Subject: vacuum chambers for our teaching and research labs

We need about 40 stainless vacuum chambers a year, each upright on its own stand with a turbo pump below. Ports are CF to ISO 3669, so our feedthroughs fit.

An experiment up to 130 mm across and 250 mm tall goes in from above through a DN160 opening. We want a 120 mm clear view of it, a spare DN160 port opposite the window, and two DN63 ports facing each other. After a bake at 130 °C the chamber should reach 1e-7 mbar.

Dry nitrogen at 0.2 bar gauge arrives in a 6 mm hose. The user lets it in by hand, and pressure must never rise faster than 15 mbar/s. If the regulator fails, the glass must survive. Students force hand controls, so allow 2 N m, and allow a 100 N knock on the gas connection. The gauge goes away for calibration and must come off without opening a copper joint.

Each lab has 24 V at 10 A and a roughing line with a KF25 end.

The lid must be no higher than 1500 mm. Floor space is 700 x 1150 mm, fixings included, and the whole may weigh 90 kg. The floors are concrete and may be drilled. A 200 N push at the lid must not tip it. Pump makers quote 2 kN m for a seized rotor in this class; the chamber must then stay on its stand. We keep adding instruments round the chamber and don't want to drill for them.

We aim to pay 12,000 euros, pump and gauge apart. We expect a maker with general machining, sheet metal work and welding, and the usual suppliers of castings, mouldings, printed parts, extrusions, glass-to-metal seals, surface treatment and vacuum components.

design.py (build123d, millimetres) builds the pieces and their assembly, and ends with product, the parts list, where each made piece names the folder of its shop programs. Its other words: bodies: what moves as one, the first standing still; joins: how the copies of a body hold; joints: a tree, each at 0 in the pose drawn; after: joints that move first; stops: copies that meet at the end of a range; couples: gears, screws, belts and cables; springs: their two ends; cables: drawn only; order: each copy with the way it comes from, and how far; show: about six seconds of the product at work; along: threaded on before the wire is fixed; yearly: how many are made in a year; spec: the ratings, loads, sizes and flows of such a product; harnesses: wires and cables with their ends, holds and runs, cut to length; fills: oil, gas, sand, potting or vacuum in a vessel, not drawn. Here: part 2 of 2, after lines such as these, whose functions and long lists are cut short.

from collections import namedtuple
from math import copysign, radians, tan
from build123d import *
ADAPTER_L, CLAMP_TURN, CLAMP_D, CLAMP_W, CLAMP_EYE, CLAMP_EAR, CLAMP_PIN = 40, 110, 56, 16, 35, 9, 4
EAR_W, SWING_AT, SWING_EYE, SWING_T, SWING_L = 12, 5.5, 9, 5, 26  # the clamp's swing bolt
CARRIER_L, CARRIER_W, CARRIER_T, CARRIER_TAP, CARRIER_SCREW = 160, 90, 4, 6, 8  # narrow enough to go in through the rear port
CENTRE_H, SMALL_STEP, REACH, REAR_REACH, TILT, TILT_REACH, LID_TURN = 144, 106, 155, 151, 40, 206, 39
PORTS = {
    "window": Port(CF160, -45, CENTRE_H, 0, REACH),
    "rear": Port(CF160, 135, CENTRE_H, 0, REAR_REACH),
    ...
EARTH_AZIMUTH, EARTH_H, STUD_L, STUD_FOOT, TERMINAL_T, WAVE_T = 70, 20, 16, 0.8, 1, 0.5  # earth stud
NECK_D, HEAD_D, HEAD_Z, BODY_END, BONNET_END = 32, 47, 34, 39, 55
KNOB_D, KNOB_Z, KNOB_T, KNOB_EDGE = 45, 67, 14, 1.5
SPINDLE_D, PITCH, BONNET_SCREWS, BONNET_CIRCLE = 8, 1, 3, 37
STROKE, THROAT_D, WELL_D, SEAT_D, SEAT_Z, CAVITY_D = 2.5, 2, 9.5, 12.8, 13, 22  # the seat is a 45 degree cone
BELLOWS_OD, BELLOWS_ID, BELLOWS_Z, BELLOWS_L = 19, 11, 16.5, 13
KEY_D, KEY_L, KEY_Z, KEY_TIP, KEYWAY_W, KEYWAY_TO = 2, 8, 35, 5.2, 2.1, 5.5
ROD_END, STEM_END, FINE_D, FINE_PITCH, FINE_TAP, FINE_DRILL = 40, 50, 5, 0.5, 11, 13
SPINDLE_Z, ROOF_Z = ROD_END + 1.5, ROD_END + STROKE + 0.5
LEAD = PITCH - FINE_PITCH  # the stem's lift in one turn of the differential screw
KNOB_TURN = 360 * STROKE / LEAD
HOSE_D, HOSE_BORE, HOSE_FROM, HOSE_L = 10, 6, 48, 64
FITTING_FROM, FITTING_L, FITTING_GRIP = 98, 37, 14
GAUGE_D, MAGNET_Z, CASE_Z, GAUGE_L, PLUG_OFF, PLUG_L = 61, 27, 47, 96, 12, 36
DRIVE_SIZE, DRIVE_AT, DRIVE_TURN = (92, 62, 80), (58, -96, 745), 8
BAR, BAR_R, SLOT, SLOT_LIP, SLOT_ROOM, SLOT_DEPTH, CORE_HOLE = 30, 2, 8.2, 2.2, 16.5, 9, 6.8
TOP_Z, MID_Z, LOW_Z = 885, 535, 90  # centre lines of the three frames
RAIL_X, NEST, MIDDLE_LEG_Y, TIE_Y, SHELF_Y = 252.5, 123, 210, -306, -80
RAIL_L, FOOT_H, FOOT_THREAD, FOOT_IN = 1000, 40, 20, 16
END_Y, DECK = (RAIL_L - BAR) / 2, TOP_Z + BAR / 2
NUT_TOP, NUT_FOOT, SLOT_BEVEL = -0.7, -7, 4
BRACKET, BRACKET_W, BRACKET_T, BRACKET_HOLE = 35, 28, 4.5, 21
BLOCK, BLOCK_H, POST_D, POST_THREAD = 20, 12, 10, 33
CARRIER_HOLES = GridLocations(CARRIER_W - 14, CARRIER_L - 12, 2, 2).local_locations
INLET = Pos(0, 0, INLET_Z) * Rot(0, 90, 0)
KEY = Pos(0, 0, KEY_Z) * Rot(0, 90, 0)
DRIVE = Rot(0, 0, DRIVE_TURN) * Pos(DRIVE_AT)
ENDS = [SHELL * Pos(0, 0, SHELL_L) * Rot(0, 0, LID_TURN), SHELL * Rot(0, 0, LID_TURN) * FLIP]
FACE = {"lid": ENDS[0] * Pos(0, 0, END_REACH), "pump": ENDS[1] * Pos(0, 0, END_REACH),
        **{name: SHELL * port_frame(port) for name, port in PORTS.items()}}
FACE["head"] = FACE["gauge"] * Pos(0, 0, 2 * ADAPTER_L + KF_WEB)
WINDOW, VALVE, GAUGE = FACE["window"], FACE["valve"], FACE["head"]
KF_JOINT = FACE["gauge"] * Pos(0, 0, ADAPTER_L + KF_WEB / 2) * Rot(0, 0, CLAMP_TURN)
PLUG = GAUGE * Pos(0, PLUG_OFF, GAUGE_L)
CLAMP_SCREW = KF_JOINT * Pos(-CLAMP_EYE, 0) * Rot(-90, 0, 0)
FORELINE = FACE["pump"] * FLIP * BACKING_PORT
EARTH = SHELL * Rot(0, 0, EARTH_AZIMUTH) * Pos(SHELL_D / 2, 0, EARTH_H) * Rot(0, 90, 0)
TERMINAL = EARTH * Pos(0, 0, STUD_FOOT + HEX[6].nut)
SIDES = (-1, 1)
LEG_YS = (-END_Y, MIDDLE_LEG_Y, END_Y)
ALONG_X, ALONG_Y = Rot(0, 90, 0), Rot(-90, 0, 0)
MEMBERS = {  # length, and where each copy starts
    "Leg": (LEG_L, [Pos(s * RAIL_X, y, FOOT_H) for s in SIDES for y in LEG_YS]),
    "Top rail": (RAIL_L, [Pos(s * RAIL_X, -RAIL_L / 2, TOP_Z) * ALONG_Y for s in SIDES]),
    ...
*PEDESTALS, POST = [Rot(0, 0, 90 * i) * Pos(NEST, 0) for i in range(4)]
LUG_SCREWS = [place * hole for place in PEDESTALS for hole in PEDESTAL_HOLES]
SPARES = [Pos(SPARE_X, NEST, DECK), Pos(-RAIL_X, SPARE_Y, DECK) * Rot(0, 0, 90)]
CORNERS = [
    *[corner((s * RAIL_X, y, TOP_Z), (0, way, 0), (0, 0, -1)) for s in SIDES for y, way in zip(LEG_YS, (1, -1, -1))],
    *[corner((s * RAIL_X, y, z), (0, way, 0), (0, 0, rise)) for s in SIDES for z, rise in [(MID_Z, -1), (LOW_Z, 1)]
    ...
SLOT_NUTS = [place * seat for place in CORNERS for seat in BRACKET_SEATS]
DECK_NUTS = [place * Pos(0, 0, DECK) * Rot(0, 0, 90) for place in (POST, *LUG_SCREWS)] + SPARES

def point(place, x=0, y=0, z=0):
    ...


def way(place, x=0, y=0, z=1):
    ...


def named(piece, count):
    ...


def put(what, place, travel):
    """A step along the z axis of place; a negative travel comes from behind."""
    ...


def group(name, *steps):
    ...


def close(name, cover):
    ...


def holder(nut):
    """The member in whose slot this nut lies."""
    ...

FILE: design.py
def stand_steps():
    """Each member takes its slot nuts from the end, goes in, and is bracketed to those before it."""
    nuts = dict(zip(named("Slot nut", len(SLOT_NUTS)) + named("Post slot nut", len(DECK_NUTS)), map(holder, SLOT_NUTS + DECK_NUTS)))
    sequence = ["Top rail-1", *named("Cross member", 3), "Cross member-6", "Cross member-7", "Top rail-2"]
    sequence += [copy for piece in MEMBERS for copy in named(piece, len(MEMBERS[piece][1])) if copy not in sequence]
    steps = []
    for n, member in enumerate(sequence):
        piece, number = member.split("-")
        length, place = MEMBERS[piece][0], MEMBERS[piece][1][int(number) - 1]
        steps.append(group(member, member, put([nut for nut in nuts if nuts[nut] == member], place, length)))
        steps.append(put(f"@{member}", Pos(), -40 if piece == "Leg" else 40))
        for i, place in enumerate(CORNERS):
            if max(sequence.index(nuts[f"Slot nut-{2 * i + k}"]) for k in (1, 2)) == n:
                steps.append({"put": [f"Bracket-{i + 1}"], "from": way(place, 1, 1, 0), "travel": 10})
                steps += [put(f"Bracket screw-{k + 1}", SLOT_NUTS[k], BRACKET) for k in (2 * i, 2 * i + 1)]
    return steps


TUBES = dict(zip(PORTS, ["Large tube-1", "Rear tube-1", *named("Medium tube", 2), *named("Small tube", 2), "Tilted tube-1"]))
FLANGES = dict(zip(FACE, [*named("CF160 flange", 4), *named("CF63 flange", 2), *named("CF40 flange", 3)]))
LUGS = {"Lug-1": POST, **dict(zip(named("Wide lug", len(PEDESTALS)), PEDESTALS))}
GAUGE_UNIT = "cold cathode and Pirani vacuum gauge CF40, 24 V 2 W"
PUMP_UNIT = "turbomolecular pump CF160 400 l/s with drive unit, air cooler and inlet screen, 24 V 150 W"
WINDOW_UNIT = "weldable window DN160, borosilicate glass fused into a Kovar sleeve"
FITTING_UNIT, PLUG_UNIT = "push-in reducer 10 to 6", "6-pole gauge plug with boot"


def made(*names, material="stainless steel 304L", finish="stainless steel", **more):
    return {name: {"folder": name.lower().replace(" ", "_"), "material": material, "finish": finish, **more} for name in names}


def thread(male, d, pitch, z0, z1):
    return [{"male": male, "d": d, "pitch": pitch, "from": [0, 0, z0], "to": [0, 0, z1]}]


product = {
    "name": "Stainless CF vacuum chamber on stand",
    "yearly": 40,
    "pieces": {
        **made("Shell", "End plate", "Neck", "Large tube", "Rear tube", "Medium tube", "Small tube", "Tilted tube",
               "CF160 flange", "CF63 flange", "CF40 flange", "Reducer flange", "CF160 blank", "CF63 blank",
               "Lug", "Wide lug", "Carrier", "KF stub", "Valve body", "Inlet tube", "Post block", "Post", "Pedestal"),
        **made("Valve stem", material="stainless steel 316L cold-drawn",  # bar with 350 MPa certified yield
               threads=thread(True, FINE_D, FINE_PITCH, SPINDLE_Z, STEM_END)),
        **made("Bellows", "Stem guide", material="stainless steel 316L"),
        **made("Bonnet", threads=thread(False, SPINDLE_D, PITCH, ROOF_Z, BONNET_END)),
        **made("Spindle", material="brass C360", finish="brass", threads=thread(True, SPINDLE_D, PITCH, SPINDLE_Z, KNOB_Z)
               + thread(False, FINE_D, FINE_PITCH, SPINDLE_Z, SPINDLE_Z + FINE_TAP)),
        **made("Knob", material="aluminium 6061-T6", finish="black anodised"),
        **made("Hose", material="rubber PU", finish="#c9b878 plastic"),
        **made(*MEMBERS, material="aluminium 6063-T6", finish="aluminium"),
        **{f"{size} gasket": {"bought": f"{size} copper gasket ISO 3669", "material": "copper OFHC", "finish": "copper"}
           for size in ("CF160", "CF63", "CF40")},
        **{name: {"bought": standard, "material": "stainless steel 304", "finish": "stainless steel"} for name, standard in {
            "M8 bolt": "ISO4017 M8x55", "Short M8 bolt": "ISO4017 M8x50", "M8 washer": "ISO7089 M8", "M8 nut": "ISO4032 M8",
            "M6 bolt": "ISO4017 M6x35", "M6 washer": "ISO7089 M6", "M6 nut": "ISO4032 M6", "Lug screw": "ISO4762 M8x65",
            "Lug washer": "large washer M8 ISO 7093", "Deck stud": "ROD M8x65", "Stem pin": f"spring pin {KEY_D}x{KEY_L} ISO 8752",
            "Lock nut": "ISO4032 M8", "Earth nut": "ISO4032 M6", "Earth washer": "DIN137 M6",
            "Bonnet screw": "ISO4762 M4x16", "Set screw": "ISO4026 M5x10", "Bracket screw": "ISO4762 M6x12",
            "Clamp pin": "ISO2338 4x16", "Swing pin": "ISO2338 4x12", "Wing nut": "DIN315 M5", "Foot nut": "ISO4032 M8"}.items()},
        **{name: {"bought": f"ORING {size}", "material": "rubber FKM"}
           for name, size in {"Seat seal": "7x2", "Bonnet seal": "22x2", "KF seal": "28x5"}.items()},
        "Earth stud": {"bought": "weld stud M6x16 ISO 13918", "material": "stainless steel 304", "finish": "stainless steel",
                       "threads": thread(True, 6, 1, STUD_FOOT, STUD_L)},
        "Carrier screw": {"bought": f"vented cap screw M4x{CARRIER_SCREW}, silver-plated", "material": "stainless steel 304",
                          "finish": "stainless steel", "threads": thread(True, 4, 0.7, -CARRIER_SCREW, 0)},
        "Window sleeve": {"bought": WINDOW_UNIT, "material": "nickel alloy Kovar", "finish": "stainless steel"},
        "Pane": {"bought": WINDOW_UNIT, "material": "borosilicate glass 3.3", "finish": "clear"},
        "Centring ring": {"bought": "KF25 centring ring ISO 2861", "material": "stainless steel 304", "finish": "stainless steel"},
        "Clamp fork": {"bought": "KF25 hinged clamp ISO 2861, forked half", "material": "aluminium A380", "finish": "aluminium"},
        "Clamp tongue": {"bought": "KF25 hinged clamp ISO 2861, tongued half", "material": "aluminium A380", "finish": "aluminium"},
        "Clamp screw": {"bought": "KF25 hinged clamp ISO 2861, swing bolt M5", "material": "stainless steel 304",
                        "finish": "stainless steel", "threads": thread(True, SWING_T, 0.8, SWING_EYE, SWING_L)},
        "Burst disc": {"bought": "UHV burst disc CF40, opens at 0.7 bar gauge", "material": "stainless steel 316L", "finish": "stainless steel"},
        "Hose clip": {"bought": "spring band hose clip 10", "material": "stainless spring steel 301", "finish": "stainless steel"},
        "Fitting": {"bought": FITTING_UNIT, "material": "PBT-GF30", "finish": "black plastic"},
        "Large collar": {"bought": FITTING_UNIT, "material": "acetal (POM)", "finish": "#2456d0 plastic"},
        "Small collar": {"bought": FITTING_UNIT, "material": "acetal (POM)", "finish": "#2456d0 plastic"},
        "Gauge head": {"bought": GAUGE_UNIT, "material": "stainless steel 304", "finish": "stainless steel", "grams": 750},
        "Gauge case": {"bought": GAUGE_UNIT, "finish": "black plastic", "grams": 200},
        "Gauge plug": {"bought": PLUG_UNIT, "finish": "nickel", "grams": 25},
        "Plug boot": {"bought": PLUG_UNIT, "finish": "black plastic", "grams": 3},
        "Pump": {"bought": PUMP_UNIT, "material": "stainless steel 304", "finish": "stainless steel", "grams": 11000},
        "Pump screen": {"bought": PUMP_UNIT, "material": "stainless steel 304", "finish": "stainless steel", "grams": 20},
        "Pump drive": {"bought": PUMP_UNIT, "finish": "black paint", "grams": 700},
        "Foot": {"bought": "bolt-down levelling foot 40 x M8", "material": "mild steel S235", "finish": "zinc steel",
                 "threads": thread(True, 8, 1.25, 18, FOOT_H + FOOT_IN)},
        "Bracket": {"bought": "corner bracket 35 x 35 x 28 for slot 8", "material": "aluminium A380", "finish": "aluminium"},
        "Slot nut": {"bought": "spring-ball sliding nut M6 for slot 8", "material": "mild steel S235", "finish": "zinc steel",
                     "threads": thread(False, 6, 1, NUT_FOOT, NUT_TOP)},
        "Post slot nut": {"bought": "spring-ball sliding nut M8 for slot 8", "material": "mild steel S235", "finish": "zinc steel",
                          "threads": thread(False, 8, 1.25, NUT_FOOT, NUT_TOP)},
    },
    "bodies": {"frame": ["Shell-1"], "knob": ["Spindle-1", "Knob-1", "Set screw-1"], "stem": ["Valve stem-1", "Seat seal-1", "Stem pin-1"]},
    "joins": [
        # TIG on the vacuum side, where no comment says otherwise
        *[[tube, other, "weld"] for name, tube in TUBES.items() for other in ("Shell-1", FLANGES[name])],
        *[[f"Neck-{i}", f"{other}-{i}", "weld"] for i in (1, 2) for other in ("End plate", "CF160 flange")],
        *[[plate, "Shell-1", "weld"] for plate in named("End plate", 2)],
        *[[lug, "End plate-2", "weld"] for lug in LUGS],  # fillets on the air side
        ["Earth stud-1", "Shell-1", "weld"],  # stud weld on the air side
        ["Window sleeve-1", "CF160 flange-5", "weld"],  # by pulsed laser, with 25 of thin wall between seam and glass
        ["Valve body-1", "Reducer flange-1", "weld"],
        ["KF stub-1", "Reducer flange-2", "weld"], ["KF stub-2", "Reducer flange-3", "weld"],
        ["Inlet tube-1", "Valve body-1", "weld"],  # a fillet outside, upstream of the seat
        ["Bellows-1", "Stem guide-1", "weld"],
        ["Stem pin-1", "Valve stem-1", "press"],
        ["Hose-1", "Inlet tube-1", "press"], ["Hose clip-1", "Hose-1", "clamp"],  # over the barb, with the clip behind it
        ["Fitting-1", "Hose-1", "press"],
        ["Clamp pin-1", "Clamp fork-1", "press"], ["Swing pin-1", "Clamp tongue-1", "press"],
        ["Clamp fork-1", "KF stub-1", "clamp"], ["Clamp fork-1", "KF stub-2", "clamp"],
        ["Gauge plug-1", "Gauge case-1", "press"],
    ],
    "joints": [
        {"name": "knob", "type": "screw", "on": "frame", "moves": "knob", "at": point(VALVE, z=BONNET_END), "axis": way(VALVE),
         "pitch": PITCH, "range": [0, KNOB_TURN]},
        {"name": "lift", "type": "slide", "on": "frame", "moves": "stem", "at": point(VALVE, z=BODY_END), "axis": way(VALVE),
         "range": [0, STROKE]},
    ],
    # the bellows presses the stem toward its seat, and so keeps the play of both threads to one side
    "couples": [{"follows": "lift", "drive": "knob", "ratio": LEAD / 360, "between": ["Valve stem-1", "Spindle-1"]}],
    "stops": [{"joint": "lift", "at": 0, "between": ["Valve stem-1", "Valve body-1"]},
              {"joint": "lift", "at": STROKE, "between": ["Valve stem-1", "Stem guide-1"]},
              # with the stem stopped, the spindle's two unlike threads let it turn no further
              {"joint": "knob", "at": KNOB_TURN, "between": ["Valve stem-1", "Stem guide-1"]}],
    "springs": [{"copy": "Bellows-1", "from": ["stem", point(VALVE, z=BELLOWS_Z)], "to": ["frame", point(VALVE, z=BELLOWS_Z + BELLOWS_L)]}],
    "order": [
        *stand_steps(),
        *[put(named(piece, len(SIDES) * len(LEG_YS)), Pos(), -30) for piece in ("Foot nut", "Foot")],
        put(["Post block-1", *named("Pedestal", len(PEDESTALS)), *named("Deck stud", len(SPARES))], Pos(), 15),
        put("Lock nut-1", Pos(), 10),
        put("Post-1", Pos(), POST_THREAD),
        *[group(f"end {i}", f"Neck-{i}", put(f"CF160 flange-{i}", end, 30)) for i, end in enumerate(ENDS, 1)],
        group("body", "Shell-1",  # a welding fixture sets each port's reach, aim and bolt holes
              *[put(copy, FACE[name], 90) for name in PORTS for copy in (TUBES[name], FLANGES[name])],
              *[put(f"End plate-{i}", end, 20) for i, end in enumerate(ENDS, 1)],  # welded through their bores before the necks go on
              put("@end 1", ENDS[0], 20), put("@end 2", ENDS[1], 20),
              *[put(lug, place * ALONG_X, 60) for lug, place in LUGS.items()], put("Earth stud-1", EARTH, 10)),
        put("@body", Pos(), 80),  # leak-tested, electropolished and cleaned first
        put(named("Lug washer", len(LUG_SCREWS)), Pos(), 10),
        *[{"put": [f"Lug screw-{i}"], "path": [[0, 0, 66], way(place, 150, 0, 0)]} for i, place in enumerate(LUG_SCREWS, 1)],
        *[put(copy, EARTH, STUD_L) for copy in ("Earth nut-1", "Earth washer-1", "Earth nut-2")],
        *[{"put": what, "path": [[0, 0, CENTRE_H - CARRIER_T], way(FACE["rear"], z=300)]}  # in through the rear port, then down
          for what in (["Carrier-1"], named("Carrier screw", len(CARRIER_HOLES)))],
        *close("pump", ["Pump-1", "Pump screen-1", "Pump drive-1"]),
        group("viewport", "CF160 flange-5", put(["Window sleeve-1", "Pane-1"], WINDOW, 30)),
        *close("window", "@viewport"),
        *close("rear", "CF160 blank-2"),
        *close("front", "CF63 blank-1"),
        *close("back", "CF63 blank-2"),
        *close("tilted", "Burst disc-1"),
        group("insert", "Valve stem-1", put("Stem pin-1", VALVE * KEY, 10), put("Bellows-1", VALVE, 40),
              put("Stem guide-1", VALVE, 25),  # welded, leak-tested and vacuum cleaned before seal and brass go on
              put("Seat seal-1", VALVE, -10), put("Spindle-1", VALVE, 12), put("Bonnet-1", VALVE, 40)),  # greased on the air side
        group("valve", "Valve body-1", put("Reducer flange-1", VALVE, -15), put("Inlet tube-1", VALVE * INLET, 10),
              put("Bonnet seal-1", VALVE, 10), put("@insert", VALVE, 35), put(named("Bonnet screw", BONNET_SCREWS), VALVE, 25),
              put("Knob-1", VALVE, 15), put("Set screw-1", VALVE * Rot(90, 0, 0), 22)),  # with thread lock
        *close("valve", "@valve"),
        put("Hose-1", VALVE * INLET, 25), put("Hose clip-1", VALVE * INLET, HOSE_L),
        put(["Fitting-1", "Large collar-1", "Small collar-1"], VALVE * INLET, 25),
        group("adapter", "Reducer flange-2", put("KF stub-1", GAUGE, 15)),
        *close("gauge", "@adapter"),
        group("gauge", "Reducer flange-3", put("KF stub-2", GAUGE, -15), *close("head", ["Gauge head-1", "Gauge case-1"])),
        group("KF ring", "Centring ring-1", put("KF seal-1", GAUGE, 10)),
        put("@KF ring", GAUGE, 10), put("@gauge", GAUGE, 20),
        put("Clamp fork-1", CLAMP_SCREW, 35), put("Clamp tongue-1", CLAMP_SCREW, -35), put("Clamp pin-1", KF_JOINT, CLAMP_W),
        put("Clamp screw-1", KF_JOINT * ALONG_X, -15), put("Swing pin-1", KF_JOINT, EAR_W), put("Wing nut-1", CLAMP_SCREW, 15),
        put(["Gauge plug-1", "Plug boot-1"], GAUGE, 15),
        *close("lid", "CF160 blank-1"),
    ],
    "harnesses": [  # the open ends go to the laboratory's controllers, its earth, and a 24 V supply fused at 10 A
        {"name": "Gauge lead",
         "ends": {"gauge": {"on": "Gauge case-1", "drawn": "Gauge plug-1", "by": "M12 6", "at": point(PLUG, z=PLUG_L), "out": way(PLUG)},
                  "controller": {"by": "open", "at": [340, TIE_Y - 15, DECK - 5], "out": [-1, 0, 0.2]}},
         "holds": {"tie": {"tie": "Cross member-3", "at": [175, TIE_Y - 8, DECK + 3], "along": [1, 0, 0]}},
         "runs": [["gauge", 820, [-308, -308, 940], [-310, -340, 820], [-200, -400, 770], [-20, -360, 870], "tie", 175, "controller"]],
         "cables": [{"kind": "5x0.25 screened white cable", "d": 5.6, "from": "gauge", "to": "controller",
                     "cores": [["ID", "1", "1", "grey", 0.01], ["SIGNAL", "2", "2", "green", 0.01], ["COMMON", "3", "3", "yellow", 0.01],
                               ["+24V", "4", "4", "brown", 0.1], ["0V", "5", "5", "white", 0.1]]}]},
        {"name": "Pump supply",
         "ends": {"drive": {"on": "Pump drive-1", "by": "lead", "at": point(DRIVE, DRIVE_SIZE[0] / 2, 22, 32), "out": way(DRIVE, 0.4, -0.85, -0.35)},
                  "supply": {"by": "open", "at": [380, -470, 4], "out": [-1, 0.6, 0]}},
         "holds": {"tie": {"tie": "Front side rail-4", "at": [RAIL_X + 8, -330, LOW_Z + BAR / 2 + 4], "along": [0, -1, 0]}},
         "runs": [["drive", 840, [155, -170, 720], [180, -240, 450], "tie", 245, "supply"]],
         "cables": [{"kind": "2x1.5 black cable", "d": 7.5, "from": "drive", "to": "supply",
                     "cores": [["PUMP+24V", "1", "1", "brown", 6.3], ["PUMP0V", "2", "2", "blue", 6.3]]}]},
        {"name": "Pump control",
         "ends": {"drive": {"on": "Pump drive-1", "by": "lead", "at": point(DRIVE, 0, -20, -DRIVE_SIZE[2] / 2), "out": [0, 0, -1]},
                  "controller": {"by": "open", "at": [380, -320, 3], "out": [-1, 0.6, 0]}},
         "holds": {"tie": {"tie": "Front side rail-4", "at": [RAIL_X + 8, -190, LOW_Z + BAR / 2 + 3], "along": [0, -1, 0]}},
         "runs": [["drive", 710, [80, -125, 520], [130, -130, 250], "tie", 240, "controller"]],
         "cables": [{"kind": "2x0.25 screened black cable", "d": 5, "from": "drive", "to": "controller",
                     "cores": [["RS485A", "1", "1", "white", 0.05], ["RS485B", "2", "2", "brown", 0.05]]}]},
        {"name": "Earth lead", "after": "Earth nut-1",
         "ends": {"stud": {"on": "Earth stud-1", "by": "ring M6", "at": point(TERMINAL), "out": way(EARTH, 0.5, -1, 0), "row": way(EARTH)},
                  "earth": {"by": "open", "at": [335, 560, 3], "out": [0, -1, 0]}},
         "holds": {"upper": {"tie": "Cross member-2", "at": [180, NEST + BAR / 2 + 2, TOP_Z + 8], "along": [1, 0, 0]},
                   "lower": {"tie": "Leg-5", "at": [RAIL_X + 8, MIDDLE_LEG_Y + BAR / 2 + 2, 680], "along": [0, 0, -1]}},
         "runs": [["stud", 185, "upper", 295, [200, 185, 860], [230, 240, 790], "lower", 960, [275, 245, 535], [290, 270, 90], [320, 360, 5], "earth"]],
         "wires": [["PE", "stud.1", "earth.1", "4 mm2 green-yellow PTFE"]]},
    ],
    "spec": {
        "mates": [*[[flange, flange.split("-")[0], point(FACE[name]), way(FACE[name])] for name, flange in FLANGES.items()],
                  ["Reducer flange-3", "CF40 flange", point(GAUGE), way(GAUGE)],
                  ["KF stub-1", "KF25 flange", point(FACE["gauge"], z=ADAPTER_L), way(GAUGE)],
                  ["Pump-1", "KF25 flange", point(FORELINE), way(FORELINE)]],
        "vacuum": ["Shell-1"], "mbar": 1e-8, "meets": ["N2"], "volts": 24, "watts": 152, "grams": 78700,
        "bake_c": 150,  # the body down to its bottom plate, with the pump's fan running, and hose, fitting and gauge case taken off
        "flows": [{"of": "nitrogen", "bar": 1.2, "in": point(VALVE * INLET, z=FITTING_FROM + FITTING_L), "out": point(VALVE, z=-30),
                   "open": {"knob": KNOB_TURN}, "shut": {"knob": 0}}],  # 1.2 bar absolute: 3 to 120 mbar l/s, so under 10 mbar/s in the empty chamber
        "work": [{"drive": "knob", "by": "finger", "out": "lift", "travel": STROKE, "newtons": 150}],
        "loads": [{"in": "Shell-1", "bar": 1},
                  {"joint": "knob", "newton_metres": 2}],  # a hand's full torque against either stop
    },
    "fills": [{"in": "Shell-1", "of": "vacuum", "litres": 14}],
    "show": [{"move": {"knob": KNOB_TURN}, "seconds": 3}, {"move": {"knob": 0}, "seconds": 3}],
}
